We need a driverless sweeper for the contractors who clean housing estates, squares and parks. They can't staff the early shift any more, and we expect to sell them about 200 a year. It should clear a path at least 1 m wide of grit, leaves (wet ones too), cans and small bottles, without raising a cloud of dust. I want six hours of sweeping on a charge, 3.5 km/h even up a 1:12 ramp, and 7 km/h between sites. It takes 80 litres or 55 kg of litter, and one person has to empty it without lifting.

It must pass a 1.25 m gate and stay within 1.9 m long, 1.35 m high and 400 kg empty, because it travels on small trailers. It works in rain and gets hosed down and parked in the sun. People will be all round it. From full speed on level paving it stops within 2 m, and if it touches someone, nothing hard behind the contact surface may reach them. Stop functions are to PL d of ISO 13849-1. If it dies, one person must be able to push it away. The docks are already installed: 48 V, two pads centred 45 mm either side of the middle at 520 mm above ground, and a water coupling 190 mm to the machine's right at 530 mm. Total draw stays within 2,000 W.

Aim for 20,000 euros to build, with no more than 150,000 euros of tooling altogether. We have machining, sheet metal, welding, coating and final assembly here, and the usual suppliers for castings, forgings, extrusions, plastics, rubber, electronics and standard parts.

The designer's answer:

**What the ramp, the kerb and the gate ask**

I budget 320 kg empty, but my tally of the pieces runs to about 350 kg. I therefore calculate with 350 + 55 litter + 25 water = 430 kg.
- Ramp: 430 × 9.81 × 0.083 = 350 N, plus about 125 N rolling and 70 N roller drag, so 545 N.
- Kerb: I allow 9 kN at the front axle, an estimate still to be tested.
- Grip: I reckon with 1,400 N on the front tyre, still to be weighed.
- Energy: six hours from a pack of sensible mass means about 1 kW while sweeping.

**Decisions**

1. **Brushes pick up the litter, not suction.** A can needs a hose of about 150 mm. At 25 m/s that is 0.44 m³/s, and at 3 kPa it takes 1.3 kW of air power, more than the whole sweeping budget. A 280 × 640 mm roller throws litter over its top into a bin behind it. Two 450 mm side brushes, centred 325 mm off the middle, reach out to a span of 1,100 mm. A 150 W fan only draws dust through a panel filter, and nozzles damp the ground.

2. **Three wheels, the front one steered and driven.** A driven rear axle at 150 mm height would run straight through the bin. Two rear hub drives with a castor in front would save the steering servo, but need a second reducer, brake and safety encoder, which I expect to cost more. One 800 W motor with a 36:1 hub reducer gives 84 N m, or 84 / 0.125 = 672 N, against the 545 N needed. It runs 3.9 km/h at full torque and 7.9 km/h with a weakened field.

3. **The tyre stands on the steering axis**, so driving doesn't pull the steering round. Scrubbing on the spot takes roughly 35 N m; a 200 W servo, 50:1 gearbox and 2:1 chain give 54 N m. The C45 stem runs in two 32010 taper bearings. At its 50 mm journal with a 24 mm bore, the kerb gives 9,000 × 227 / 11,620 = 176 MPa. The wheel's leads run down that bore and twist 70° over 470 mm, so no slip ring is needed.

4. **A lithium iron phosphate pack.** 48 V × 140 Ah = 6.7 kWh, in 58 kg. Lead-acid at 35 Wh/kg would weigh 190 kg and take the machine past 400 kg. The pack lies above the roller, between the axles.

5. **Stub axles and a wheeled bin.** The bin sits between two 6 mm side plates, 660 mm apart, so no axle may cross. Each wheel's stub axle bolts to a pad, and ribs carry its moment up to the deck. Full, the bin weighs about 71 kg. It slides down rails that fall 9°, leaves its seals within 51 mm, and after 268 mm stands on its own wheels and castors. A powered tipper would avoid the pull, but adds mass, cost and pinch points.

6. **The brushes float.** Push rods lift the roller and side brushes, but their pins run in slots, so a lowered brush follows the ground. A spring carries 40 N of each side brush's 70 N. The drag is then about 30 × 0.65 × 0.225 = 4.4 N m, against the gearmotor's 6.9 N m. The main roller's driver is limited to 16 N m at the roller, which pulls 314 N on the belt: with the motor's full 25 N m a jammed roller would pull 490 N, and the belt is good for 320 N. Those 2% don't cover the driver's error, so the belt must be wider.

7. **A sliding bumper, and slow running near people.** The bar gives 40 mm on two sprung rods and its pressure-sensitive edge 12 mm more. Then it still stands about 3 mm ahead of the nose lidar's pod. The spring-applied brake holds 4 × 36 / 0.125 = 1,150 N. Near people the machine creeps at 0.15 m/s, and at 0.1 m/s on a descent. At a grip of 0.24, 430 kg then takes 4.8 J / 461 N = 10 mm on the level and 2.2 J / 111 N = 20 mm down a ramp, plus at most 8 mm of delay. From 0.3 m/s it would take 19.4 J / 461 N = 42 mm on the level, plus 15 mm of delay, which is more than the bar gives. The safety controller allows more speed only forward, while monitored sonars find 2 m clear.

8. **Formed panels.** The flanks are about 1.2 m long. Injection tools for panels of that size would use up the tooling money, so the shell is 3 mm ABS, vacuum-formed and routed. Only the two lidar housings, four mouldings in all, are injection-moulded, in ASA, because they need screw bosses, and one needs locating pegs. Camera and sonar pods are sintered nylon without tools.

9. **The roof lidar stands on a low arch**, not a mast. Its top is at 1,197 mm.

**How the pieces are made**

- Frame: S235 sheet and square tube, laser-cut or sawn, with an S355 plate under the steering head. Tabs in slots place many of the plates for welding; then it is powder-coated. Holes for the panels' screws are wide, for weld errors and growth in the sun.
- Fork: 12 mm S355 plate, welded.
- Hubs, axles, stem and spindles: turned C45, with the bearing seats that must agree cut in one chucking where possible.
- Roller pivot bosses: bored in line after welding.
- Bin and tank: rotationally moulded HDPE, with cheap tools for large hollow shapes.
- Skirts: die-cut rubber. The front one is slit into eight flaps to let cans in.
- Bought: motors, reducers, push rods, brushes, wheels, battery, drivers, sensors, safety units.

**From bare frame to first sweep**

1. Weld, bore and coat the frame.
2. Fit steering, fork and drive wheel, then the bumper's rods and springs.
3. Fit the roller with its arms, the rear wheels and the side brushes; screw on the bumper.
4. Fit fan, filter, tank and pump; then the electronics on their tray, the harness and the battery.
5. Hang flanks, nose, tail, roof and hood, then the doors.
6. Run the bin up its rails, calibrate the sensors and test the stop circuit.

Leads to moving units are clipped at both ends and hang free between. For service, the roller comes out sideways once the left arm and the guard plate behind it are off, and the filter leaves by a hatch behind the right door.

**Check against the brief**

- Length 1.66 m of 1.9, width 1.10 m for the 1.25 m gate, height 1.20 m of 1.35: met.
- Mass under 400 kg: about 350 kg by tally; to be weighed.
- Path of 1 m: to be tested. The side brushes span 1.1 m but lean 3° forward. On their down stops, 6.5 mm below first contact, they touch the ground over about 1.05 m.
- Grit, leaves, cans and bottles: to be tested. Only 20 mm lies between roller and tunnel in front, so the tufts must fold; if cans jam, the tunnel and the roller's pivot must move forward.
- Dust: to be tested.
- 7 km/h between sites: met by calculation, 7.9 km/h, except downhill, where the machine is held to 3.5 km/h; the buyer has yet to be asked about that.
- 3.5 km/h up the ramp: to be tested. The motor gives 3.9 km/h, but the front tyre needs a grip of about 0.4, which wet leaves may not give: then the front tyre must carry more weight, or the rear wheels drive too.
- Six hours: 6.7 kWh × 0.9 / 1 kW = 6 h, with no reserve; to be tested. The 1 kW is a budget: the loads must be added up, and the pack must grow if they exceed it.
- 2,000 W: to be tested. Drive, roller, side brushes and fan alone are rated at 1,930 W, so with the roller fully loaded on a ramp the draw would pass the limit. The computer therefore slows the roller whenever the battery gives 2,000 W, which costs sweeping uphill, also a question for the buyer. That is barely enough at rated loads: without the roller these take 1,130 W, the steering 200 W and the 12 V side 300 W, and at an efficiency of 85% that makes 1,630 / 0.85 = 1,918 W. As the 85% is assumed, the computer must be able to slow the drive too.
- Litter: about 90 litres inside, but only a third lies below the mouth's lower edge. Lying level, 80 litres would stand at about 350 mm, above its upper edge at 340, so the bin must grow: under its top at 385, a higher mouth alone would leave no room for a can; real filling to be tested. The 55 kg rests on rails, then wheels.
- Emptying without lifting: missed in tipping; the pull is to be tested. The bin comes out and rolls away without lifting, with a pull of about 97 N at a friction of 0.3, before the seals. But tipping the litter out raises part of its weight. The bin needs a flap in its back, down to the floor, so that litter can be raked out; the axle bar, which now crosses there, must dip under the floor, and the flap's seal has to be worked out.
- Stop within 2 m: about 1.0 m on dry level paving and 1.6 m at a grip of 0.5; to be tested. Down a wet ramp with a grip of 0.3, full speed would take 1,035 / (420 + 125 − 350) = 5.3 m. The safety controller therefore holds every descent to 3.5 km/h, by a two-channel tilt sensor on the electronics tray: that takes 202 / 195 = 1.0 m, plus delay. Below a grip of about 0.24 it would run past 2 m; whether wet leaves on a ramp give that much is to be tested. On the level, full speed takes 1,035 / (420 + 125) = 1.9 m at a grip of 0.3, plus delay, and below that it runs past the 2 m that the sonars find clear; whether wet leaves on paving give that much is to be tested too. If not, the rear wheels need brakes, or wet ground a lower speed.
- Touch: missed over the full width. The bumper covers 760 mm of 1,100; outside that, and at flanks and tail, only sensors protect; edges for those have to be worked out too. Down a ramp with a grip below about 0.21, the bar also reaches its end stop before the machine stands, even from creeping speed. A push at its very end slides only while bush friction stays under 0.25. Bar and edge must span all 1,100 mm and slide back without jamming from a push at either end; the room for longer guides has to be worked out. The model that follows has neither this wider bumper nor the bin's flap yet; both must be made before release.
- PL d: controller, sonar monitor and tilt sensor are rated for it; the whole chain is to be validated.
- Pushing by hand: to be tested. A lever releases the brake, but without power the brushes stay on the ground, and the dead motors are turned through their gears. Hooks to hold the brushes up and a release for the steering must be added.
- Dock: heights, sideways positions and 48 V met. The pads lie about 40 mm inside the bin's handle; whether the dock reaches in that far is to be tested; otherwise they must stand further out.
- Rain, hosing and sun: to be tested. Bare ABS grows brittle in the sun, so the panels need an ASA top layer.
- Cost: not costed, nor is the tooling; quotes at 200 a year must settle both before release. The single drive, formed panels and laser-cut frame serve it.

Other weak spots: ground clearance under the bin's wheels is 42 mm. A hard kerb knock would bend the tank strap's feet, which must be thicker. The bumper is sized for the drive's rated push of 670 N; a hard bump at one end can bend its hangers, which need stiffening.

design.py (build123d, millimetres) builds the pieces and their assembly, and ends with product, the parts list, where each made piece names the folder of its shop programs. Part 1 of 7:

FILE: design.py
"""Driverless outdoor sweeper. x points to the tail, the origin is on the floor under the rear axle, the left flank is at -y."""

import math
from bisect import bisect
from functools import cache

from build123d import *


CUT = Mode.SUBTRACT
UP = (Align.CENTER, Align.CENTER, Align.MIN)

# ================================================================ lines of the body
SKIN = 3  # wall of the formed panels
SEAM = 2
BOND = 0.15  # least glue line
NOSE_LINE = [(270, -1086), (330, -1108), (430, -1114), (540, -1108), (630, -1086), (720, -1046), (850, -968), (1100, -790)]  # z, x on the middle plane
ROOF_LINE = [(-1120, 950), (-900, 1010), (-700, 1034), (-450, 1036), (-150, 1029), (100, 1020), (260, 1010), (400, 1000)]  # x, z
TAIL_LINE = [(80, 330), (600, 336), (780, 343), (870, 352), (950, 318), (1050, 308)]  # z, x
PLAN_LINE = [(-1150, 382), (-950, 403), (-750, 421), (-450, 438), (-260, 440), (-100, 440), (400, 440)]  # x, half width at the waist
TAIL_DRAFT = [(-1150, 0), (140, 0), (230, 3.5), (400, 14)]  # x, how far the tail narrows above the wheel surround
TUMBLE_LINE = [(60, 0), (300, 0), (480, 0), (560, 3), (700, 18), (800, 38), (900, 63), (1060, 112)]  # z, how far the flank leans in
NOSE_SWEEP, ROOF_CROWN, TAIL_SWEEP = 42, 28, 10  # fall of each face, 300 from the middle plane
BROW, SHOULDER_R, NOSE_CORNER_R, TAIL_CORNER_R, SPOILER_R = 200, 70, 125, 70, 25
FLARE, FLARE_WIDTH = 22, [(90, 105), (420, 76), (580, 60)]  # the flare round the rear wheel; its width by height
SCALLOP, SCALLOP_WIDTH = 7, 190  # the hollow that follows the flare
FAN_CENTRE = (-350, 0, 450)

# seams, as (x, z) or (x, z, radius)
SILL_Z, CHIN_Z, SHELF_SEAM_Z, TAIL_SILL_Z = 90, 285, 880, 165
HOOD_SEAM_X, ROOF_SEAM_X, TAIL_SEAM_X = -535, 25, 222
BELT_START, BELT_SLOPE, BAND = (-1057, 626), 0.4, 60  # the hood's lower edge, and the height of the lamp band and trim strip under it
NOSE_SEAM_X, NOSE_SEAM_LEAN = -970, 12.5  # at the chin; degrees
NOTCH_X, STRIP_TIP_X = -266, -306
SURROUND_EDGE = [(-466, -25), (-372, 290, 600), (-262, 478, 260), (50, 582, 1000), (400, 582)]
CHIN_EDGE = [(-1000, CHIN_Z), (-845, 275, 200), (-660, SILL_Z, 30)]
DOOR_EDGE = [(-835, 380, 22), (-690, 592, 500), (-405, 782, 170), (198, 776, 36), (198, 380)]
ROLLER_DOOR_EDGE = [(-788, 40), (-788, 327, 40), (-150, 327), (-150, 40)]
DOOR_FOOT_EDGE = [(-420, 382), (-30, 370, 300), (198, 445, 60), (198, 640), (-420, 640)]  # the two doors' seams run on across the wheel surround
ROLLER_COVER_EDGE = [(-520, -40), (-520, 327), (-175, 327, 40), (-100, 252), (-100, -40)]
WHEEL_ARCH_R, TAIL_OPENING = 168, (365, 840, 70)  # half width, top and corner radius of the tail's recess
WHEEL_R = 150


def line(rows, s):
    """A fair curve through rows of (station, value), which never overshoots them."""
    k = min(max(bisect(rows, (s,)) - 1, 0), len(rows) - 2)
    rates = [(rows[i + 1][1] - rows[i][1]) / (rows[i + 1][0] - rows[i][0]) for i in (max(k - 1, 0), k, min(k + 1, len(rows) - 2))]
    p, q = (2 * m * n / (m + n) if m * n > 0 else 0 for m, n in zip(rates, rates[1:]))
    (a, u), (b, v) = rows[k], rows[k + 1]
    if not a <= s <= b:
        return u + p * (s - a) if s < a else v + q * (s - b)
    t = (s - a) / (b - a)
    return (1 + 2 * t) * (1 - t) ** 2 * u + t * t * (3 - 2 * t) * v + (b - a) * t * (1 - t) * ((1 - t) * p - t * q)


def ease(t):
    t = min(max(t, 0), 1)
    return t * t * (3 - 2 * t)


def ramp(t, r=0.2):
    """From 0 to 1 on a straight slope with rounded ends."""
    t = min(max(t, 0), 1)
    return (t * t / 2 / r if t < r else t - r / 2 if t < 1 - r else 1 - r - (1 - t) ** 2 / 2 / r) / (1 - r)


def blend(a, b, r):
    """Distance from two faces that meet in an edge rounded to r."""
    return math.hypot(max(a + r, 0), max(b + r, 0)) + min(max(a, b) + r, 0) - r


def steps(a, b, n):
    return [a + (b - a) * k / n for k in range(n + 1)]


def polar(r, angle, about=(0, 0)):
    return (about[0] + r * math.cos(math.radians(angle)), about[1] + r * math.sin(math.radians(angle)))


def rounded(points, closed=True):
    """Lines through points (u, v) or (u, v, radius), with a tangent arc at each corner that has a radius."""
    corners = []
    for k, point in enumerate(points):
        p = Vector(*point[:2])
        if len(point) == 2:
            corners.append((p, None, p))
            continue
        a, b = ((Vector(*points[i % len(points)][:2]) - p).normalized() for i in (k - 1, k + 1))
        half = math.radians(a.get_angle(b)) / 2
        reach = point[2] / math.tan(half)
        corners.append((p + a * reach, p + (a + b).normalized() * point[2] * (1 / math.sin(half) - 1), p + b * reach))
    edges = []
    for k, (start, middle, end) in enumerate(corners):
        if middle is not None:
            edges.append(Edge.make_three_point_arc(start, middle, end))
        following = corners[(k + 1) % len(corners)][0]
        if (closed or k < len(corners) - 1) and (following - end).length > 1e-6:
            edges.append(Edge.make_line(end, following))
    return Wire(edges)


def outline(points):
    face = Face(rounded(points))
    return face if face.normal_at().Z > 0 else -face


def inset(face, by=SEAM / 2):
    face = Face(face.faces()[0].outer_wire().offset_2d(-by, kind=Kind.INTERSECTION))
    return face if face.normal_at().Z > 0 else -face


def grid(dx, dy, about=(0, 0)):
    return [(about[0] + i * dx / 2, about[1] + j * dy / 2) for i in (-1, 1) for j in (-1, 1)]


def ring(d, count, first=0, about=(0, 0)):
    return [polar(d / 2, first + 360 * k / count, about) for k in range(count)]


def discs(points, d):
    return [Face(Wire.make_circle(d / 2, Plane((*p, 0)))) for p in points]


def belt(x, below=0):
    return (x, BELT_START[1] + BELT_SLOPE * (x - BELT_START[0]) - below)


def nose_seam(z):
    return (NOSE_SEAM_X + (z - CHIN_Z) * math.tan(math.radians(NOSE_SEAM_LEAN)), z)


GUIDE = [(p.X, p.Y) for p in rounded(SURROUND_EDGE, closed=False).positions(steps(0, 1, 48))]


def plain_width(x, z):
    return line(PLAN_LINE, x) - line(TUMBLE_LINE, z) - line(TAIL_DRAFT, x) * ease((z - 400) / 180)


@cache
def half_width(x, z):
    """The flank: its plan, its tumblehome, the scallop and the flare round the rear wheel."""
    plain = plain_width(x, z)
    if x < -760 or z > 860:
        return plain
    (ax, az), (bx, bz) = min(zip(GUIDE, GUIDE[1:]), key=lambda e: (e[0][0] + e[1][0] - 2 * x) ** 2 + (e[0][1] + e[1][1] - 2 * z) ** 2)
    away = ((bx - ax) * (z - az) - (bz - az) * (x - ax)) / math.hypot(bx - ax, bz - az)
    return plain + (FLARE + SCALLOP) * ramp(1 - away / line(FLARE_WIDTH, min(az, 580))) - SCALLOP * ease((SCALLOP_WIDTH + 30 - away) / 60)


def outside(x, y, z, flared=False):
    """About how far a point lies outside the body. flared: the full flare all over, for the wheel surround."""
    bow = (y / 300) ** 2
    lean = (line(NOSE_LINE, z + 20) - line(NOSE_LINE, z - 20)) / 40
    nose = (line(NOSE_LINE, z) + NOSE_SWEEP * bow - x) / math.hypot(1, lean)
    roof = z - line(ROOF_LINE, x) + ROOF_CROWN * bow
    top = max(nose, roof) + max(BROW - abs(nose - roof), 0) ** 3 / BROW**2 / 6
    side = abs(y) - (plain_width(x, z) + FLARE if flared else half_width(x, z) if abs(y) > 200 else 440)
    corner = SHOULDER_R + (NOSE_CORNER_R - SHOULDER_R) * ease((960 - z) / 400) * ease((-x - 500) / 300) + 50 * ease(x / 350)
    tail = x - line(TAIL_LINE, z) + TAIL_SWEEP * bow
    return blend(blend(top, side, corner), tail, TAIL_CORNER_R + (SPOILER_R - TAIL_CORNER_R) * ease((z - 860) / 120))


@cache
def normal(p, flared=False):
    x, y, z = p
    return Vector(*(outside(x + a, y + b, z + c, flared) - outside(x - a, y - b, z - c, flared) for a, b, c in ((3, 0, 0), (0, 3, 0), (0, 0, 3)))).normalized()


@cache
def reach(start, way, flared=False):
    """How far a line from inside the body runs to the skin, and how squarely it meets it."""
    at = lambda s: tuple(a + s * w for a, w in zip(start, way))
    lo, hi = 0, 1000
    for _ in range(18):
        lo, hi = ((lo + hi) / 2, hi) if outside(*at((lo + hi) / 2), flared) < 0 else (lo, (lo + hi) / 2)
    return lo, normal(at(lo), flared).dot(Vector(way))


def hit(start, way, depth=0, flared=False):
    """Where that line comes to depth under the skin."""
    start, way = Vector(start), Vector(way).normalized()
    length, square = reach(tuple(start), tuple(way), flared)
    return start + way * (length - depth / max(square, 0.3))


def under(start, way, depth, flared=False):
    """The point at depth square under the place where that line meets the skin."""
    point = hit(start, way, 0, flared)
    return point - normal(tuple(point), flared) * depth


def lofted(rows, depth, flared=False):
    """A solid through sections; a row is a list of (start, way), one for each point of a section."""
    wires = []
    for k, row in enumerate(rows):
        points = [(under if 0 < k < len(rows) - 1 else hit)(*ray, depth, flared) for ray in row]  # the end sections stay plane
        back = [points[-1], Vector(row[-1][0]), Vector(row[0][0]), points[0]]
        wires.append(Wire([Edge.make_spline(points, parameters=list(range(len(points))), scale=False), *(Edge.make_line(p, q) for p, q in zip(back, back[1:]))]))
    return Solid.make_loft(wires)


def arch(centre, out, leg, bend=170, half=230, legs=6):
    """The row of a section that runs up one flank, across and down the other; out is the way from centre to its crown."""
    out, across = Vector(out), Vector(0, 1, 0)
    knee = hit(centre, out) - out * bend
    row = [(knee - across * half - out * s, -across) for s in steps(leg, 0, legs)[:-1]]
    row += [(knee - across * half, out * math.sin(t) - across * math.cos(t)) for t in steps(0, math.pi / 2, 10)[:-1]]
    row += [(knee - across * s, out) for s in steps(half, 0, 8)[:-1]]
    return row + [(knee, out)] + [(Vector(p.X, -p.Y, p.Z), Vector(w.X, -w.Y, w.Z)) for p, w in row[::-1]]


@cache
def crown_body(depth):
    """Hood, roof and tail top: arches fanned about a line across the body."""
    return lofted([arch(FAN_CENTRE, (-math.cos(a), 0, math.sin(a)), 190) for a in map(math.radians, steps(2, 149, 42))], depth)


@cache
def nose_body(depth):
    return lofted([arch((-700, 0, z), (-1, 0, 0), 90, bend=180, legs=3) for z in steps(250, 750, 18)], depth)


@cache
def tail_body(depth):
    """Level arches, which tip upward over the tail lamps."""
    level = [arch((130, 0, z), (1, 0, 0), 90, bend=125, half=300, legs=4) for z in steps(540, 864, 30)]
    tipped = [arch((130 + 25 * (math.cos(a) - 1), 0, 864 + 25 * math.sin(a)), (math.cos(a), 0, math.sin(a)), 90 * (1 - a / 1.5), bend=125 - 12 * a, half=300 - 75 * a, legs=4) for a in map(math.radians, steps(0, 78, 24)[1:])]
    return lofted(level + tipped, depth)


@cache
def flank_body(depth):
    """The left flank: sections square to the edge of the wheel surround."""
    guide, rows = rounded(SURROUND_EDGE, closed=False), []
    for t in steps(0, 0.9, 54):
        p, along = guide.position_at(t), guide.position_at(t + 0.02) - guide.position_at(max(t - 0.02, 0))
        start, out = Vector(p.X, -250, p.Y), Vector(-along.Y, 0, along.X).normalized()
        width, far = line(FLARE_WIDTH, min(p.Y, 580)), reach((p.X, -325, p.Y), tuple(out))[0]
        stations = [(-2, -0.2 * width), (0, 0), (10, width), (11, 1.12 * width), (20, SCALLOP_WIDTH + 35), (31, 0.75 * far + 0.25 * SCALLOP_WIDTH), (38, far)]
        rows.append([(start + out * line(stations, k), (0, -1, 0)) for k in range(-2, 39)])
    return lofted(rows, depth)


@cache
def surround_body(depth):
    knee = Vector(215, -320, 0)
    row = [(Vector(x, knee.Y, 0), (0, -1, 0)) for x in steps(-505, knee.X, 29)[:-1]] + [(knee, (math.sin(t), -math.cos(t), 0)) for t in steps(0, 1.45, 12)]
    return lofted([[(p + Vector(0, 0, z), way) for p, way in row] for z in steps(20, 660, 16)], depth, flared=True)


def on_skin(body, start, way, lift=0, toward=(0, 0, 1)):
    """The plane that touches a body where a line from inside leaves it: z outward, x as near to toward as it can lie."""
    face = body.faces().filter_by(GeomType.BSPLINE).sort_by(SortBy.AREA)[-1]
    point, n = max(face.find_intersection_points(Axis(start, way)), key=lambda found: found[0].dot(Vector(way)))
    n = n if n.dot(Vector(way)) > 0 else -n
    return Plane(point + n * lift, x_dir=Vector(toward) - n * n.dot(Vector(toward)), z_dir=n)


def on_flank(body, x, z, lift=0, toward=(0, 0, 1)):
    return on_skin(body, (x, -200, z), (0, -1, 0), lift, toward)


def other_side(plane):
    flip = lambda v: Vector(v.X, -v.Y, v.Z)
    return Plane(flip(plane.origin), x_dir=flip(plane.x_dir), z_dir=flip(plane.z_dir))


def both_sides(planes):
    return [*planes, *map(other_side, planes)]


def mirrored(part):
    with BuildPart() as right:
        add(mirror(part, Plane.XZ, mode=Mode.PRIVATE))
    return right.part


def drills(holes):
    """Holes square to a panel, each as (plane, diameter)."""
    return [Solid.make_cylinder(d / 2, 16, plane.offset(-9)) for plane, d in holes]


def side_panel(body, shape, holes=(), inner_y=300):
    """What lies within an outline of the left side, as a wall of the skin."""
    with BuildPart() as panel:
        with BuildSketch(Plane.XZ.offset(inner_y)):
            add(shape)
        extrude(amount=200)
        add(body(0), mode=Mode.INTERSECT)
        add(body(SKIN), mode=CUT)
        if holes:
            add(drills(holes), mode=CUT)
    return panel.part


def saddle_panel(body, shape, holes=(), depth=0, wall=SKIN):
    """The same from flank to flank."""
    with BuildPart() as panel:
        with BuildSketch(Plane.XZ):
            add(shape)
        extrude(amount=500, both=True)
        add(body(depth), mode=Mode.INTERSECT)
        add(body(depth + wall), mode=CUT)
        if holes:
            add(drills(holes), mode=CUT)
    return panel.part


# ================================================================ panels
DOOR_SCREWS = [(-807, 402, (0, -1)), (-612, 622, (-0.55, 0.83)), (-359, 763, (0, 1)), (-113, 762, (0, 1)), (152, 759, (0.7, 0.7)), (180, 613, (1, 0.04)), (-352, 398, (-0.4, -0.92)), (-590, 397, (0, -1))]  # x, z, way to the nearest seam
ROLLER_DOOR_SCREW, ROLLER_DOOR_POST = (-770, 250, (-1, 0.25)), (-576, 122)
SURROUND_SCREWS = {"door foot": [(-92, 393), (139, 450)], "roller cover": [(-219, 299), (-205, 125)], "surround": [(205, 200)]}
POSTS = [p for screws in SURROUND_SCREWS.values() for p in screws]
SURROUND_STAYS = [(-200, 351), (205, 380)]
PANEL_HOLE, TAB_HOLE = 6.5, 9  # for M5: room for the weldment's errors, and for the panels to grow in the sun
HOOD_SCREW = (-862, 737)
SONAR_D, SONAR_Z = 22, 522
NOSE_SONARS, FLANK_SONAR_X, TAIL_SONARS = (130, 319), -847, [(296, 515), (140, 400)]  # y; x; x and z
LAMP_HOLE, AMBER_Y, LENS = 22, 232, 2
WINDOW_H, WINDOW_R, LIGHT_T, LIGHT_LAP = 32, 11, 6, 6  # the windows behind the lenses, and the light bars that close them
HEAD_WINDOW, AMBER_WINDOW, RED_WINDOW = (128, 176), (-1000, 170), ((-260, 906), 116, -5.5)  # y and length; x of its middle and length; y and z, length and lean
RECESS = (472, 134, 440, 6)  # the number plate's recess: length, height, z, depth
RECESS_SLOPE = 22  # of its walls
DIMPLE_Y, DIMPLE_D, PLATE_SCREW_Y = 170, 80, 96
STOP_X, ANTENNA_X, LIDAR_X, REAR_CAMERA_X = -5, -85, -297, 170
HOOD_CAMERA_Z, SIDE_CAMERA = 922, (-371, 962)
RED_LENS = [(-185, 940, 6), (-322, 926, 6), (-332, 872, 6), (-195, 884, 6)]  # y, z
TAIL_AMBER = [(262, 908, 6), (296, 920, 6), (320, 866, 6), (284, 850, 6)]  # x, z


@cache
def surround_region():
    return outline([*SURROUND_EDGE, (400, SURROUND_EDGE[0][1])])


@cache
def side_region():
    return outline([nose_seam(CHIN_Z), *CHIN_EDGE[1:], (TAIL_SEAM_X, SILL_Z), (TAIL_SEAM_X, SHELF_SEAM_Z), (NOTCH_X - 6, SHELF_SEAM_Z), crossing(BAND)]) - surround_region()


def crossing(below):
    """Where the nose seam meets a line that runs below the hood's edge."""
    lean = math.tan(math.radians(NOSE_SEAM_LEAN))
    return nose_seam((belt(NOSE_SEAM_X - CHIN_Z * lean, below)[1]) / (1 - BELT_SLOPE * lean))


def flank_shape():
    return inset(side_region() - outline(DOOR_EDGE) - outline(ROLLER_DOOR_EDGE))


def door_shape():
    return inset(outline(DOOR_EDGE) - surround_region())


def roller_door_shape():
    return inset(outline(ROLLER_DOOR_EDGE) & side_region())


def strip_shape():
    return inset(outline([crossing(BAND), belt(NOTCH_X, BAND), (*belt(STRIP_TIP_X), 14), crossing(0)]))


def black_region():
    r, top = WHEEL_ARCH_R, WHEEL_R + WHEEL_ARCH_R
    below = outline([(-500, -50), (-500, SILL_Z), (-r, SILL_Z), (-r, top, r), (r, top, r), (r, -50)]) + outline([(0, -50), (0, TAIL_SILL_Z), (420, TAIL_SILL_Z), (420, -50)])
    return surround_region() - below


def surround_shape():
    return inset(black_region() - outline(DOOR_FOOT_EDGE) - outline(ROLLER_COVER_EDGE))


def door_foot_shape():
    return inset(black_region() & outline(DOOR_FOOT_EDGE))


def roller_cover_shape():
    return inset(black_region() & outline(ROLLER_COVER_EDGE))


def hood_shape():
    return inset(outline([belt(-1150), belt(HOOD_SEAM_X), (HOOD_SEAM_X, 1100), (-1150, 1100)]))


def roof_shape():
    return inset(outline([belt(HOOD_SEAM_X), (*belt(STRIP_TIP_X), 14), belt(NOTCH_X, BAND), belt(ROOF_SEAM_X, BAND), (ROOF_SEAM_X, 1100), (HOOD_SEAM_X, 1100)]))


def tail_top_shape():
    return inset(outline([(NOTCH_X - 6, SHELF_SEAM_Z, 3), (TAIL_SEAM_X, SHELF_SEAM_Z), (TAIL_SEAM_X, 1100), (ROOF_SEAM_X, 1100), belt(ROOF_SEAM_X, BAND)]))


def nose_shape():
    return inset(outline([(-1150, CHIN_Z), nose_seam(CHIN_Z), crossing(0), belt(-1150)]))


def band_shape():
    return inset(outline([belt(-1150, BAND), crossing(BAND), crossing(0), belt(-1150)]))


def tail_opening():
    half, top, r = TAIL_OPENING
    return outline([(-half, 500), (half, 500), (half, top, r), (-half, top, r)])


@cache
def skin_points():
    """Planes on the outside of the skin, where screws, sensors and lamps sit; of each pair the left one."""
    flank, crown, nose, tail, surround = (body(0) for body in (flank_body, crown_body, nose_body, tail_body, surround_body))
    ahead = lambda y, z: on_skin(nose, (-900, -y, z), (-1, 0, 0))
    above = lambda x, y=0: on_skin(crown, (x, y, 900), (0, 0, 1), toward=(1, 0, 0))
    return {
        "door": [on_flank(flank, x, z, toward=(u, 0, v)) for x, z, (u, v) in DOOR_SCREWS],
        "roller door": [on_flank(flank, x, z, toward=(u, 0, v)) for x, z, (u, v) in (ROLLER_DOOR_SCREW, (*ROLLER_DOOR_POST, (0, 1)))],
        **{name: [on_flank(surround, x, z) for x, z in screws] for name, screws in SURROUND_SCREWS.items()},
        "hood": [on_flank(crown, *HOOD_SCREW)],
        "nose sonar": [ahead(y, SONAR_Z) for y in NOSE_SONARS],
        "flank sonar": [on_flank(flank, FLANK_SONAR_X, SONAR_Z)],
        "tail sonar": [on_flank(surround, x, z) for x, z in TAIL_SONARS],
        "tail lamp": [on_flank(tail, 290, 886)],
        "stop": [above(STOP_X)],
        "antenna": [above(ANTENNA_X)],
        "lidar": [above(LIDAR_X + 40, -158)],
        "hood camera": [on_skin(crown, (-700, 0, HOOD_CAMERA_Z), (-1, 0, 0))],
        "side camera": [on_flank(crown, *SIDE_CAMERA)],
        "rear camera": [above(REAR_CAMERA_X)],
    }


def skin_holes(pairs=(), **single):
    points = skin_points()
    return [(p, d) for name, d in pairs for p in both_sides(points[name])] + [(p, d) for name, d in single.items() for p in points[name.replace("_", " ")]]


PANEL_HOLES = {  # piece: (holes on both sides, holes as they are), each by its place and diameter
    "flank": ((), dict(flank_sonar=SONAR_D)),
    "door": ((), dict(door=PANEL_HOLE)),
    "roller door": ((), dict(roller_door=PANEL_HOLE)),
    "surround": ((), dict(surround=PANEL_HOLE, tail_sonar=SONAR_D)),
    "door foot": ((), dict(door_foot=PANEL_HOLE)),
    "roller cover": ((), dict(roller_cover=PANEL_HOLE)),
    "hood": ([("hood", PANEL_HOLE)], dict(hood_camera=12)),
    "roof": ([("side camera", 12)], dict(stop=22.5, antenna=12, lidar=20)),
    "tail top": ((), dict(rear_camera=12)),
    "nose": ([("nose sonar", SONAR_D)], {}),
    "tail cap": ([("tail lamp", LAMP_HOLE)], {}),
}


def holes_of(panel):
    pairs, single = PANEL_HOLES[panel]
    return skin_holes(pairs, **single)


@cache
def make_left_flank():
    return side_panel(flank_body, flank_shape(), holes_of("flank"))


@cache
def make_left_door():
    return side_panel(flank_body, door_shape(), holes_of("door"))


@cache
def make_left_roller_door():
    return side_panel(flank_body, roller_door_shape(), holes_of("roller door"))


@cache
def make_left_trim_strip():
    return side_panel(crown_body, strip_shape())


@cache
def make_left_surround():
    return side_panel(surround_body, surround_shape(), holes_of("surround"), inner_y=TAIL_OPENING[0])


@cache
def make_left_door_foot():
    return side_panel(surround_body, door_foot_shape(), holes_of("door foot"))


@cache
def make_left_roller_cover():
    return side_panel(surround_body, roller_cover_shape(), holes_of("roller cover"))


def make_right_door_foot():
    return mirrored(make_left_door_foot())


def make_right_roller_cover():
    return mirrored(make_left_roller_cover())


def make_right_flank():
    return mirrored(make_left_flank())


def make_right_door():
    return mirrored(make_left_door())


def make_right_roller_door():
    return mirrored(make_left_roller_door())


def make_right_trim_strip():
    return mirrored(make_left_trim_strip())


def make_right_surround():
    return mirrored(make_left_surround())


def make_hood():
    return saddle_panel(crown_body, hood_shape(), holes_of("hood"))


def make_roof():
    return saddle_panel(crown_body, roof_shape(), holes_of("roof"))


def make_tail_top():
    return saddle_panel(crown_body, tail_top_shape(), holes_of("tail top"))


LAP, LAP_T, LAP_SQUEEZE = 12, 3, 0.6  # the rubber laps under the seams on top: each is bonded to one panel, and the next lies on its lip


def lap_seal(whole, lip):
    with BuildPart() as lap:
        with BuildSketch(Plane.XZ):
            add(whole)
        extrude(amount=500, both=True)
        add(crown_body(SKIN - LAP_SQUEEZE), mode=Mode.INTERSECT)
        add(crown_body(SKIN + LAP_T), mode=CUT)
        add(saddle_panel(crown_body, inset(whole, -2) - lip, depth=0, wall=SKIN + 0.02), mode=CUT)
    return lap.part


def across(x0, x1, z):
    return outline([(x0, z), (x1, z), (x1, 1100), (x0, 1100)])


def make_hood_seal():
    z = belt(HOOD_SEAM_X + LAP)[1] + SEAM
    return lap_seal(across(HOOD_SEAM_X - LAP, HOOD_SEAM_X + LAP, z), across(HOOD_SEAM_X - 2 * LAP, HOOD_SEAM_X, z - LAP))


def make_roof_seal():
    edge = lambda out, first: [belt(first, BAND + out / 2), belt(ROOF_SEAM_X + out, BAND + out / 2), (ROOF_SEAM_X + out, 1100)]
    return lap_seal(outline(edge(LAP, NOTCH_X + 2 * LAP) + edge(-LAP, NOTCH_X + 2 * LAP)[::-1]), outline([*edge(0, NOTCH_X), (NOTCH_X, 1100)]))


def make_tail_seal():
    z = SHELF_SEAM_Z + SEAM
    return lap_seal(across(TAIL_SEAM_X - LAP, TAIL_SEAM_X + LAP, z), across(TAIL_SEAM_X - 2 * LAP, TAIL_SEAM_X, z - LAP))


BELT_UP, BELT_FORWARD = Vector(-BELT_SLOPE, 0, 1).normalized(), Vector(-1, 0, -BELT_SLOPE).normalized()


def lamp_windows(name):
    """The left and right windows behind a lens, each as (plane, length); the plane's z points out."""
    if name == "red":
        (y, z), length, lean = RED_WINDOW
        plane = Plane((310, y, z), x_dir=(0, *polar(1, -lean)), z_dir=(1, 0, 0))
    else:
        x, y, way, length = (BELT_START[0], -HEAD_WINDOW[0], BELT_FORWARD, HEAD_WINDOW[1]) if name == "head" else (AMBER_WINDOW[0], -310, BELT_FORWARD - Vector(0, 1, 0), AMBER_WINDOW[1])
        plane = Plane((x, y, belt(x, BAND / 2)[1]), x_dir=BELT_UP.cross(way), z_dir=way)
    return [(p, length) for p in both_sides([plane])]


def window_shape(length, more=0):
    with BuildSketch() as shape:
        RectangleRounded(length + 2 * more, WINDOW_H + 2 * more, WINDOW_R + more)
    return shape.sketch.face()


def window_block(plane, length, more=0):
    with BuildPart() as block:
        with BuildSketch(plane):
            add(window_shape(length, more))
        extrude(amount=70, both=True)
    return block.part


def light_bar(body, plane, length):
    """A flexible light bar, bonded behind its window."""
    with BuildPart() as bar:
        add(window_block(plane, length, LIGHT_LAP))
        add(body(SKIN + BOND), mode=Mode.INTERSECT)
        add(body(SKIN + BOND + LIGHT_T), mode=CUT)
    return bar.part


def make_head_light():
    (y, length), (plane, _) = HEAD_WINDOW, lamp_windows("head")[0]
    return light_bar(nose_body, Plane(plane.origin + Vector(0, y, 0), x_dir=plane.x_dir, z_dir=plane.z_dir), 2 * y + length)


@cache
def make_left_amber_light():
    return light_bar(nose_body, *lamp_windows("amber")[0])


@cache
def make_left_tail_light():
    return light_bar(tail_body, *lamp_windows("red")[0])


def make_right_amber_light():
    return mirrored(make_left_amber_light())


def make_right_tail_light():
    return mirrored(make_left_tail_light())


def make_tail_cap():
    z = SURROUND_EDGE[-1][1]
    with BuildPart() as cap:
        add(saddle_panel(tail_body, inset(outline([(TAIL_SEAM_X, z), (420, z), (420, 1100), (TAIL_SEAM_X, 1100)])), holes_of("tail cap")))
        with BuildSketch(Plane.YZ.offset(TAIL_SEAM_X)):
            add(tail_opening())
        extrude(amount=220, mode=CUT)
        add([window_block(*window) for window in lamp_windows("red")], mode=CUT)
    return cap.part


NOSE_R = round(300**2 / 2 / NOSE_SWEEP)  # the nose's bow in plan
RECESS_X = NOSE_LINE[2][1] + RECESS[3]  # the recess's floor on the middle plane


def recess_plane(y):
    """On the floor of the number plate's recess, z outward."""
    turn = math.asin(y / NOSE_R)
    return Plane((RECESS_X + NOSE_R * (1 - math.cos(turn)), y, RECESS[2]), x_dir=(0, 0, 1), z_dir=(-math.cos(turn), math.sin(turn), 0))


def recess_cutter(depth):
    """The number plate's recess with its two dimples, depth under the skin."""
    slope = math.radians(RECESS_SLOPE)
    height = RECESS[1] / 2 - RECESS[3] / math.tan(slope) + depth * math.tan(slope / 2)
    half_section = [(0, -depth), (height, -depth, 15 + depth), (height + 16 / math.tan(slope), 16 - depth), (0, 16 - depth)]
    end = recess_plane(-DIMPLE_Y)
    with BuildPart() as recess:
        with BuildSketch(Plane(end.origin, x_dir=end.x_dir, z_dir=-end.y_dir)):
            add(outline([*half_section[1:3], *[(-u, *rest) for u, *rest in half_section[2:0:-1]]]))
        revolve(axis=Axis((RECESS_X + NOSE_R, 0, 0), (0, 0, -1)), revolution_arc=2 * math.degrees(math.asin(DIMPLE_Y / NOSE_R)))
        for side in (-1, 1):
            end = recess_plane(side * DIMPLE_Y)
            with BuildSketch(Plane(end.origin, x_dir=end.x_dir, z_dir=-end.y_dir)):
                add(outline(half_section))
            revolve(axis=Axis(end.origin, end.z_dir * side), revolution_arc=180)
            with Locations(end.offset(-depth)):
                Cone(DIMPLE_D / 2 - 7 + depth / 5, DIMPLE_D / 2 + 7 + depth / 5, 6)
    return recess.part


def make_nose():
    with BuildPart() as nose:
        with BuildSketch(Plane.XZ):
            add(nose_shape())
        extrude(amount=500, both=True)
        add(nose_body(0), mode=Mode.INTERSECT)
        add(recess_cutter(0), mode=CUT)
        add(nose_body(SKIN) - recess_cutter(SKIN), mode=CUT)
        add(drills([*holes_of("nose"), *[(recess_plane(s * PLATE_SCREW_Y), 5.5) for s in (-1, 1)]]), mode=CUT)
        add([window_block(*window) for window in lamp_windows("head") + lamp_windows("amber")], mode=CUT)
    return nose.part


@cache
def make_left_amber_lens():
    with BuildPart() as lens:
        with BuildSketch(Plane.XZ.offset(AMBER_Y + SEAM / 4)):
            add(band_shape())
        extrude(amount=200)
        add(nose_body(-BOND - LENS), mode=Mode.INTERSECT)
        add(nose_body(-BOND), mode=CUT)
    return lens.part


def make_right_amber_lens():
    return mirrored(make_left_amber_lens())


def make_head_lens():
    with BuildPart() as lens:
        with BuildSketch(Plane.XZ):
            add(band_shape())
        extrude(amount=AMBER_Y - SEAM / 4, both=True)
        add(nose_body(-BOND - LENS), mode=Mode.INTERSECT)
        add(nose_body(-BOND), mode=CUT)
    return lens.part


def tail_lens(plane, shape):
    with BuildPart() as lens:
        with BuildSketch(plane):
            add(outline(shape))
        extrude(amount=170)
        add(tail_body(-BOND - LENS), mode=Mode.INTERSECT)
        add(tail_body(-BOND), mode=CUT)
    return lens.part


@cache
def make_left_red_lens():
    return tail_lens(Plane.YZ.offset(250), RED_LENS)


@cache
def make_left_indicator_lens():
    return tail_lens(Plane.XZ.offset(290), TAIL_AMBER)


def make_right_red_lens():
    return mirrored(make_left_red_lens())


def make_right_indicator_lens():
    return mirrored(make_left_indicator_lens())


# ================================================================ sensor housings
ARCH_TOP, ARCH_FRONT, ARCH_BACK, ARCH_WALL = 1120, ((-442, 1000), (-384, 1120)), -195, 3
ARCH_OUTSIDE, ARCH_TUNNEL = (200, 104, 110), (142, 76, 80)  # half width at z = 1000 and at the top, radius
TUNNEL_TOP, ARCH_DRAFT = 1104, 3  # the back leans for the mould
LIDAR_D, LIDAR_H, LIDAR_LEAD = 103, 72, 38  # the lead leaves the base so far from its middle
LIDAR_DOWELS, DOWEL_D = [(0, s * 88.9 / 2) for s in (-1, 1)], 4  # the two dowel holes of a 16-line lidar
ROUND_PIN_AT, RELIEVED_PIN_AT = LIDAR_DOWELS  # one pin places the lidar; the other is narrow toward it and only clocks it
DIAMOND_D, DIAMOND_LAND, DIAMOND_FLANK = 3.95, 1.2, 30  # the head of the roof lidar's diamond pin; degrees
LIDAR_PIN_H, PEG_TAPER, FLAT_PEG = 5, 0.1, (3.8, 2)  # the pins' height; the nose pegs' draft a side, and the flat one's root
LIDAR_PLATE, LIDAR_PLATE_SCREWS = (164, 136, 5), (136, 80)
CAMERA_D, CAMERA_L, CAMERA_FLAT = 16, 12, 7  # the flat sets its roll
HOOD_POD_X, REAR_POD = -936, (46, 44, 24)
POD_X, POD_FLOOR, POD_SEAT, POD_TOP, POD_TILT, POD_BACK = -1186, 228, 318, 336, 8, -1114  # the lid lies 2 below the lidar's window
POD_SCREWS = [(x, y) for x in (-1205, -1152) for y in (-36, 36)]
POD_WIRE, POD_WALL = (-1164, 0), 3  # the lead's hole also lets a key reach the lidar's screw


def arch_section(size, top, less=0):
    foot, head, r = size
    return outline([(-foot + less * 1.25, 1000), (-head + less * 0.5, top - less, r - less), (head - less * 0.5, top - less, r - less), (foot - less * 1.25, 1000)])


def arch_block(less):
    """The lidar arch as a solid without its tunnel, less a wall all round."""
    (x0, z0), (x1, z1) = ARCH_FRONT
    foot, head, _ = ARCH_OUTSIDE
    with BuildPart() as block:
        with BuildSketch(Plane.YZ.offset(x0)):
            add(arch_section(ARCH_OUTSIDE, ARCH_TOP, less))
        extrude(amount=ARCH_BACK - x0 + 20)
        split(bisect_by=Plane((x0, 0, z0), z_dir=(z1 - z0, 0, x0 - x1)).offset(less))
        split(bisect_by=Plane((ARCH_BACK, 0, ARCH_TOP), z_dir=(-1, 0, -math.tan(math.radians(ARCH_DRAFT)))).offset(less))
        fillet(block.edges().filter_by(lambda e: e.center().Z > z0 + 1 and abs((e @ 0 - e @ 1).Y) > 1), 5 - less)
        for side in (-1, 1) if not less else ():  # a sunk panel in each leg
            leg = Plane((LIDAR_X, side * foot, z0), x_dir=(-side, 0, 0), z_dir=(0, side * (ARCH_TOP - z0), foot - head))
            with BuildSketch(leg.offset(-0.7)):
                add(outline([(side * 85, 38), (side * 30, 92, 30), (-side * 25, 92, 14), (-side * 25, 38)]))
            extrude(amount=4, dir=(0, 0, 1), mode=CUT)
    return block.part


def arch_tunnel(more):
    with BuildPart() as tunnel:
        with BuildSketch(Plane.YZ.offset(ARCH_FRONT[0][0])):
            add(arch_section(ARCH_TUNNEL, TUNNEL_TOP, -more))
        extrude(amount=300)
    return tunnel.part


def make_lidar_arch():
    screws, floor = grid(*LIDAR_PLATE_SCREWS, (LIDAR_X, 0)), ARCH_TOP - 12
    with BuildPart() as part:
        add(arch_block(0))
        add([arch_block(ARCH_WALL), arch_tunnel(0)], mode=CUT)
        with Locations(*[(*p, floor) for p in screws]):
            Cone(4, 4.2, 10, align=UP)
            Cone(1.75, 1.6, 12, align=UP, mode=CUT)
        with Locations((LIDAR_X, 0, ARCH_TOP)):
            Hole(7.5)  # room for the lidar's screw
            with Locations((LIDAR_LEAD, -5)):
                Hole(10)
        add(crown_body(-BOND), mode=CUT)
    return part.part


def liner_block():
    return arch_tunnel(ARCH_WALL) & arch_block(ARCH_WALL + 0.05)


def make_arch_liner():
    with BuildPart() as liner:
        add(liner_block())
        add([arch_tunnel(0), crown_body(-BOND)], mode=CUT)
    return liner.part


def make_lidar_plate():
    with BuildPart() as plate:
        with BuildSketch():
            RectangleRounded(*LIDAR_PLATE[:2], 24)
            add(discs(grid(*LIDAR_PLATE_SCREWS), 5), mode=CUT)
            add(discs([(0, 0)], 6.6) + discs(LIDAR_DOWELS, DOWEL_D), mode=CUT)
            add(discs([(LIDAR_LEAD, -3)], 16), mode=CUT)
        extrude(amount=LIDAR_PLATE[2])
    return plate.part


def camera_seats():
    """Where each camera's face lies, z along its view: hood, left side, tail."""
    points = skin_points()
    side, rear = points["side camera"][0], points["rear camera"][0]
    return [Plane((HOOD_POD_X, 0, HOOD_CAMERA_Z), x_dir=(0, 1, 0), z_dir=(-1, 0, 0)), side.offset(18), Plane(rear.origin + Vector(REAR_POD[0] / 2, 0, 11), x_dir=(0, 1, 0), z_dir=(1, 0, 0))]


def camera_pocket(seat, lead):
    with BuildPart() as pocket:
        with BuildSketch(seat.offset(-CAMERA_L)):
            Circle(CAMERA_D / 2 + 0.15)
            with Locations((CAMERA_FLAT + 0.15 + CAMERA_D / 2, 0)):
                Rectangle(CAMERA_D, CAMERA_D, mode=CUT)
        extrude(amount=CAMERA_L + 1)
        add(Solid.make_cylinder(4, lead, seat.offset(-lead)))
    return pocket.part


def make_hood_camera_pod():
    with BuildPart() as pod:
        for less, mode in ((0, Mode.ADD), (2, CUT)):
            for x, low, high, z in ((HOOD_POD_X + less, 68 - less, 44 - less, 950 - less), (HOOD_POD_X + 100, 80 - less, 42 - less, 972 - less)):
                with BuildSketch(Plane.YZ.offset(x)):
                    add(outline([(-low, 889 + less, 8 - less), (low, 889 + less, 8 - less), (high, z, 10 - less), (-high, z, 10 - less)]))
            loft(mode=mode)
            if not less:
                fillet(pod.faces().sort_by(Axis.X)[0].edges(), 4)
        add(Solid.make_cylinder(CAMERA_D / 2 + 2, CAMERA_L + 1, camera_seats()[0].offset(-CAMERA_L - 2)))
        add(camera_pocket(camera_seats()[0], 70), mode=CUT)
        add(crown_body(-BOND), mode=CUT)
    return pod.part


@cache
def make_left_camera_pod():
    seat = camera_seats()[1]
    with BuildPart() as pod:
        for down, along, across in ((0, 19, 17), (34, 50, 36)):
            with BuildSketch(seat.offset(-down)):
                SlotOverall(2 * along, 2 * across, rotation=90)
        loft()
        add(camera_pocket(seat, 40), mode=CUT)
        add(crown_body(-BOND), mode=CUT)
    return pod.part


def make_right_camera_pod():
    return mirrored(make_left_camera_pod())


def make_rear_camera_pod():
    length, width, height = REAR_POD
    base = skin_points()["rear camera"][0].origin
    with BuildPart() as pod:
        with BuildSketch(Plane.XZ):
            add(outline([(base.X + u, base.Z + v, *r) for u, v, *r in ((-length, -6), (length / 2, -6), (length / 2, height), (-length / 4, height, 20))]))
        extrude(amount=width / 2, both=True)
        add(camera_pocket(camera_seats()[2], length / 2 + 2), mode=CUT)
        with Locations(base):
            Cylinder(4.5, 30, mode=CUT)
        add(crown_body(-BOND), mode=CUT)
    return pod.part


SONAR_POD = (58, 42, 26)  # across at its foot and at its face, and how far it stands out from the rear corner


@cache
def make_left_sonar_pod():
    (foot, face, out), seat = SONAR_POD, skin_points()["tail sonar"][0]
    with BuildPart() as pod:
        for lift, d in ((-10, foot), (out, face)):
            with BuildSketch(seat.offset(lift)):
                Circle(d / 2)
        loft()
        fillet(pod.edges().sort_by(Axis(seat.origin, seat.z_dir))[-1], 5)
        add(Solid.make_cylinder(SONAR_D / 2 + 0.05, out + 10, seat.offset(-10)), mode=CUT)
        add(surround_body(-BOND), mode=CUT)
    return pod.part


def make_right_sonar_pod():
    return mirrored(make_left_sonar_pod())


NOSE_LIDAR = Plane((POD_X, 0, POD_SEAT), x_dir=polar(1, POD_TILT)[:1] + (0,) + polar(1, POD_TILT)[1:], z_dir=(-math.sin(math.radians(POD_TILT)), 0, math.cos(math.radians(POD_TILT))))


POD_RIM = POD_TOP - POD_SEAT - POD_WALL  # where the lid lies, along the lidar's axis


def pod_block(less):
    """The nose pod as a solid that runs on past its lid, less a wall at the floor and all round."""
    with BuildPart() as block:
        for z, tip, back, r in ((POD_FLOOR + less, POD_X - 48, POD_BACK - 4, 58), (POD_TOP + 20, POD_X - 72, POD_BACK, 68)):
            with BuildSketch(Plane.XY.offset(z)):
                add(outline([(tip + less, -r + less, r - less - 1), (back - less, -r + less, 6 - less), (back - less, r - less, 6 - less), (tip + less, r - less, r - less - 1)]))
        loft()
    return block.part


def make_nose_pod():
    with BuildPart() as pod:
        add(pod_block(0))
        add(pod_block(POD_WALL), mode=CUT)
        split(bisect_by=NOSE_LIDAR.offset(POD_RIM), keep=Keep.BOTTOM)
        with Locations(*[(*p, POD_FLOOR) for p in POD_SCREWS]):
            Cone(4.3, 4, 14, align=UP)
            Cone(1.6, 1.75, 14, align=UP, mode=CUT)
        with Locations((*POD_WIRE, POD_FLOOR)):
            Cylinder(15, 3 * POD_WALL, mode=CUT)
    return pod.part


def pod_lid_block():
    """About the lidar's foot: the lid and the outside of its well."""
    with BuildPart() as block:
        add(NOSE_LIDAR.location.inverse() * pod_block(0))
        split(bisect_by=Plane.XY.offset(POD_RIM))
        split(bisect_by=Plane.XY.offset(POD_RIM + POD_WALL), keep=Keep.BOTTOM)
        with Locations((0, 0, -POD_WALL)):
            Cone(LIDAR_D / 2 + 0.4 + POD_WALL, LIDAR_D / 2 + 0.9 + POD_WALL, POD_RIM + POD_WALL, align=UP)
    return block.part


def make_pod_lid():
    with BuildPart() as lid:
        add(pod_lid_block())
        Cone(LIDAR_D / 2 + 0.4, LIDAR_D / 2 + 0.9, POD_RIM + POD_WALL, align=UP, mode=CUT)
        Hole(3.3)
        with Locations((LIDAR_LEAD, 0)):
            Hole(6)
        with Locations(ROUND_PIN_AT):
            Cone(DOWEL_D / 2, DOWEL_D / 2 - PEG_TAPER, LIDAR_PIN_H, align=UP)
        with BuildSketch():
            with Locations(RELIEVED_PIN_AT):
                SlotOverall(*FLAT_PEG)
        extrude(amount=LIDAR_PIN_H, taper=math.degrees(math.atan(PEG_TAPER / LIDAR_PIN_H)))
    return lid.part


# ================================================================ sheet, tube and turned shapes
def strip(points, t, r):
    """The section of a bent sheet: points lie on its middle line, r is the inside radius."""
    p = [Vector(*q) for q in points]
    ways = [(b - a).normalized() for a, b in zip(p, p[1:])]
    sides = []
    for hand in (1, -1):
        side = []
        for q, a, b in zip(p, [ways[0], *ways], [*ways, ways[-1]]):
            mitre = Vector(-(a + b).Y, (a + b).X) / (1 + a.dot(b))
            corner, turn = q + mitre * (hand * t / 2), a.cross(b).Z
            side.append((corner.X, corner.Y) if abs(turn) < 1e-6 else (corner.X, corner.Y, r if turn * hand > 0 else r + t))
        sides.append(side)
    return outline(sides[0] + sides[1][::-1])


def symmetric(half):
    """An outline from its right half."""
    return outline([*half, *[(-u, *rest) for u, *rest in half[::-1] if u]])


def hull(circles):
    """The outline of a belt round circles (u, v, radius), which are listed anticlockwise."""
    runs = []
    for (ax, ay, ar), (bx, by, br) in zip(circles, [*circles[1:], circles[0]]):
        out = math.degrees(math.atan2(by - ay, bx - ax) - math.acos((ar - br) / math.hypot(bx - ax, by - ay)))
        runs.append((polar(ar, out, (ax, ay)), polar(br, out, (bx, by)), out))
    edges = []
    for (x, y, r), before, after in zip(circles, [runs[-1], *runs], runs):
        edges += [Edge.make_three_point_arc(before[1], polar(r, before[2] + (after[2] - before[2]) % 360 / 2, (x, y)), after[0]), Edge.make_line(after[0], after[1])]
    return Face(Wire(edges))

def box_tube(w, h, wall, length):
    with BuildPart() as tube:
        with BuildSketch():
            RectangleRounded(w, h, 1.5 * wall)
            RectangleRounded(w - 2 * wall, h - 2 * wall, wall / 2, mode=CUT)
        extrude(amount=length)
    return tube.part


def turned(profile):
    """A body of revolution about z, from (diameter, z) or (diameter, z, chamfer) round its half section."""
    points = []
    for k, (d, z, *edge) in enumerate(profile):
        here = Vector(d / 2, z)
        near = [Vector(profile[i % len(profile)][0] / 2, profile[i % len(profile)][1]) for i in (k - 1, k + 1)]
        points += [here + (q - here).normalized() * edge[0] for q in near] if edge else [here]
    with BuildPart() as part:
        with BuildSketch(Plane.XZ):
            add(outline([(q.X, q.Y) for q in points]))
        revolve(axis=Axis.Z)
    return part.part


def sleeve(bore, d, length, edge=0.4):
    return turned([(bore, 0, edge), (d, 0, edge), (d, length, edge), (bore, length, edge)])


def bores(points, d, z0, z1):
    return [Solid.make_cylinder(d / 2, z1 - z0, Plane((*p, z0))) for p in points]


def slots(points, d, travel, angle=0):
    """Holes in which a motor slides by travel, to tension its belt or chain."""
    return [Pos(*p) * SlotCenterToCenter(travel, d, rotation=angle, mode=Mode.PRIVATE).face() for p in points]


TENON, TENON_PLAY = 30, 0.3  # the plates of the weldment find their places by tabs in slots


def mortises(points, t, upright=True):
    """Slots for the tabs of plates t thick."""
    size = (t + TENON_PLAY, TENON + TENON_PLAY)[::1 if upright else -1]
    return [outline([grid(*size, p)[k] for k in (0, 1, 3, 2)]) for p in points]


def tenons(points, deep, upright=True):
    """Tabs that stand so deep on an edge, each by the middle of its root."""
    size = (2 * deep, TENON)[::1 if upright else -1]
    return [outline([grid(*size, p)[k] for k in (0, 1, 3, 2)]) for p in points]


def folded_lid(length, width, t, sides, ends):
    """A sheet on z = 0 with four walls that rise to these heights; the corners are left open for the bends."""
    with BuildPart() as lid:
        for plane, span, run, height in ((Plane.YZ, width, length, sides), (Plane.XZ, length, width, ends)):
            with BuildSketch(plane):
                add(strip([(-span / 2, height), (-span / 2, t / 2), (span / 2, t / 2), (span / 2, height)], t, t))
            extrude(amount=run / 2 - 1.5 * t - 0.5, both=True)
    return lid.part


def drilled(d, depth):
    """A blind hole down from z = 0, with the drill's point."""
    return turned([(0, -depth - 0.3 * d), (d, -depth), (d, 0), (0, 0)])


def tapped_hole(d, pitch, depth, mouth=Plane.XY):
    """A blind thread of that depth under a face, with the drill's run-out and point."""
    core, floor = d - pitch, depth + 3 * pitch
    return mouth.location * turned([(0, 1), (d, 1), (d, -depth), (core, -depth), (core, -floor), (0, -floor - 0.3 * core)])


# ================================================================ chassis
BAY, SIDE_T = 330, 6  # half width between the side plates
SIDE_Y = BAY + SIDE_T
CLINCH = {4: (5.4, 7.9, 2), 5: (6.4, 8.7, 2), 6: (8.7, 11, 4)}  # self-clinching nuts: hole, body and its height
BOSS_H = 8  # of the tapped bosses that take the hood and the tail panel
FRONT_X, DECK_END, SIDE_END = -735, 262.5, 320
DECK_Z, DECK_T, DECK_HALF, RAIL = 470, 3, 400, 40
DECK_TOP = DECK_Z + DECK_T
CROSS_X, FRONT_TUBE_Z = (FRONT_X + RAIL / 2, -150, DECK_END - RAIL / 2 - BOSS_H), 265
CROSS_L, BULKHEAD_T = 2 * (BAY - RAIL), 5
BULKHEAD_X = FRONT_X - BULKHEAD_T
ROLLER, ROLLER_D, ROLLER_L, ROLLER_CORE = (-440, 140), 280, 640, (60, 76)
PIVOT, ROLLER_MOTOR, ROLLER_SWING = (-640, 215), (-630, 352), (-12.5, 15.5)  # degrees at the ends of the push rod's stroke: 41 down for wear, 56 up
BOSS_D, BOSS_SPIGOT, BUSH_SEAT, BUSH_L = 44, 40, 32, 25
GUARD_T, GUARD_SCREWS = 3, [(-607, 170), (-570, 275), (-310, 300), (-274, 170)]
SKIRT_T, SKIRT_HEM, SKIRT_TOP, SKIRT_SCREW_Z, CLAMP = 4, 5, 112, 102, (20, 3)
SIDE_SKIRT_X, CROSS_SKIRT_L = (-655, -175), 640
SIDE_SKIRT_SCREWS = [(x, SKIRT_SCREW_Z) for x in (-630, -505, -380, -200)]
SKIRT_NOTCH = [(-424, SKIRT_TOP, 0), (-440, 80, 8), (-478, 80, 8), (-482, SKIRT_TOP, 0)]  # the spindle sinks into it as the roller wears
AXLE_PCD, AXLE_PAD, PAD_T = 74, (130, 104), 12
RIB_T, RIB_DEEP, RIB_TENONS = 6, 34, (WHEEL_R, 340)
RIB_X = (AXLE_PAD[0] + RIB_T) / 2
MOUTH_X, MOUTH_T, MOUTH = -283, 3, (560, 128, 276)  # width, height, z; the roller throws the litter over its top and in here
SEAL_T, SEAL_W, SEAL_R, SEAL_GAP = 24, 16, 20, 16  # the bin's seals are squeezed by a third, which is more than the moulding strays
CEILING_Z, CEILING_T = 406, 2
BIN_X, BIN_HALF, BIN_Z, BIN_R, BIN_WALL = (MOUTH_X + MOUTH_T + SEAL_GAP, 295), 320, (93, CEILING_Z - SEAL_GAP), 12, 5
LEDGE_Z, LEDGE_Y, RAMP = 116, 288, 9  # the bin's ledges lie on rails that fall toward the tail: it sinks off its seals and lands on its wheels
BIN_RAIL, RAIL_END = (35, 3, 560), BIN_X[1] - 9  # leg, wall, length
BIN_WHEEL, BIN_WHEEL_Y, BIN_WHEEL_D, BIN_WHEEL_W, BIN_FORK_T = (228, 92), 385, 100, 28, 4
BIN_DROP = BIN_WHEEL[1] - BIN_WHEEL_D / 2
CASTOR_X, CASTOR_Y, CASTOR_H, CASTOR_PLATE, EAR = -196, 225, 100, (80, 540, 4), (30, 316)  # the castors' plate ends in two ears: their width and reach
STEP_Z, EAR_X = BIN_DROP + CASTOR_H + CASTOR_PLATE[2], CASTOR_X - CASTOR_PLATE[0] / 2 + EAR[0]
KEEPER_W, KEEPER_T, KEEPER_PLAY = 30, 4, 3
BIN_TOP, BIN_TOP_X, SEAL_LAND = (372, 570), 2, 56  # the bin's top opening, and the plain land behind it, on which the seal's rear run slides for the last 51
THROAT_SEAL, THROAT_SEAL_X, SEAL_FOOT, SEAL_CLAMP_T = (BIN_TOP[0] + SEAL_LAND, BIN_TOP[1]), BIN_TOP_X + SEAL_LAND / 2, (18, 2), 2
SEAL_SCREWS = [(THROAT_SEAL_X + x, y) for x, y in grid(THROAT_SEAL[0] - SEAL_FOOT[0], 160) + grid(THROAT_SEAL[0] - SEAL_FOOT[0], 480) + grid(160, THROAT_SEAL[1] - SEAL_FOOT[0])]
BACK_T, BACK_Z = 4, (100, 372)
BACK_X = BIN_X[1] + BACK_T
LATCH_T, LATCH, LATCH_PLAY = 5, (290, 235), 0.7  # the play is the wave washer's room
FILTER_X, FILTER_BOX, FILTER_Z, FILTER_T = 30, (300, 480), (CEILING_Z + CEILING_T, 560, 775), 2  # foot, shelf and rim of the filter box
THROAT, FILTER_POST_Y, SHORT_POST = (240, 380), 224, 50
LID_SCREWS = grid(240, FILTER_BOX[1] + 28, (FILTER_X, 0))
BATTERY_X, BATTERY = -348, (346, 540, 190)
BATTERY_SCREWS = grid(280, BATTERY[1] + 24, (BATTERY_X, 0))
TANK_X, TANK, STRAP_X = -642, (165, 500, 330), -30
STRAP_SCREWS = [(TANK_X + STRAP_X, s * (TANK[1] / 2 + 28)) for s in (-1, 1)]
PUMP_AT, PUMP_FEET = (-640, -362), (100, 44)
VALVE_AT = (PUMP_AT[0], -PUMP_AT[1])
VALVE_FEET = grid(56, 44)[::3]
WATER_SCREWS = grid(*PUMP_FEET, PUMP_AT) + [(VALVE_AT[0] + x, VALVE_AT[1] + y) for x, y in VALVE_FEET]
WIRE_HOLE, DECK_WIRES, BULKHEAD_WIRES, NOSE_WIRES = 40, [(-545, -80), (-545, 80)], [(80, 385)], [(-1020, 100)]
HATCH = (-598, -213, 188, 106)  # in the deck over the roller's push rod: x, y, length, width
STEER_X, NOSE_DECK_Z, NOSE_DECK_T, NOSE_DECK_X, CHEEK_Y, CHEEK_T, CHEEK_TOP = -870, 342, 8, -1056, 145, 5, 400
NOSE_DECK_TOP = NOSE_DECK_Z + NOSE_DECK_T
CHAIN_PITCH, CHAIN_TEETH, CHAIN_C, CHAIN_Z = 12.7, (32, 16), 136, 320
SERVO_X, SERVO_PCD, HEAD_PCD = STEER_X - CHAIN_C, 86, 126
STOP_PINS, STOP_PIN_D, STOP_PIN_L, TENSION = [polar(100, a, (STEER_X, 0)) for a in (-87, 87)], 20, 90, 5  # the fork meets the pins at 75 degrees
CHAIN_GUARD_X, CHAIN_GUARD, CHAIN_GUARD_T = -1001, (102, 112, 49), 1.5
CHAIN_GUARD_SCREWS, POD_BRACKET_T = grid(60, CHAIN_GUARD[1] + 24, (CHAIN_GUARD_X, 0)), 5
HEAD_PILOT = 96
CHEEK_TENONS, MOUNT_TENONS, FORMER_TENON_Y = (290, 420), (300, 440), 365
BRUSH_X, BRUSH_Y, LINK_Y, LINK_GAP, LUG_T = -890, 325, 225, 21, 5
LINK_L, LINK_DROP, LINK_BAR, LINK_END = 120, 13, (20, 25), 14
LINK_FRONT = [(-880, 235), (-880, 315)]
LINK_REAR = [polar(LINK_L, LINK_DROP, p) for p in LINK_FRONT]
ROD_SHUT, ROD_STROKE, ROD_EYE_D = 155, 50, 6.4  # eye to eye when shut
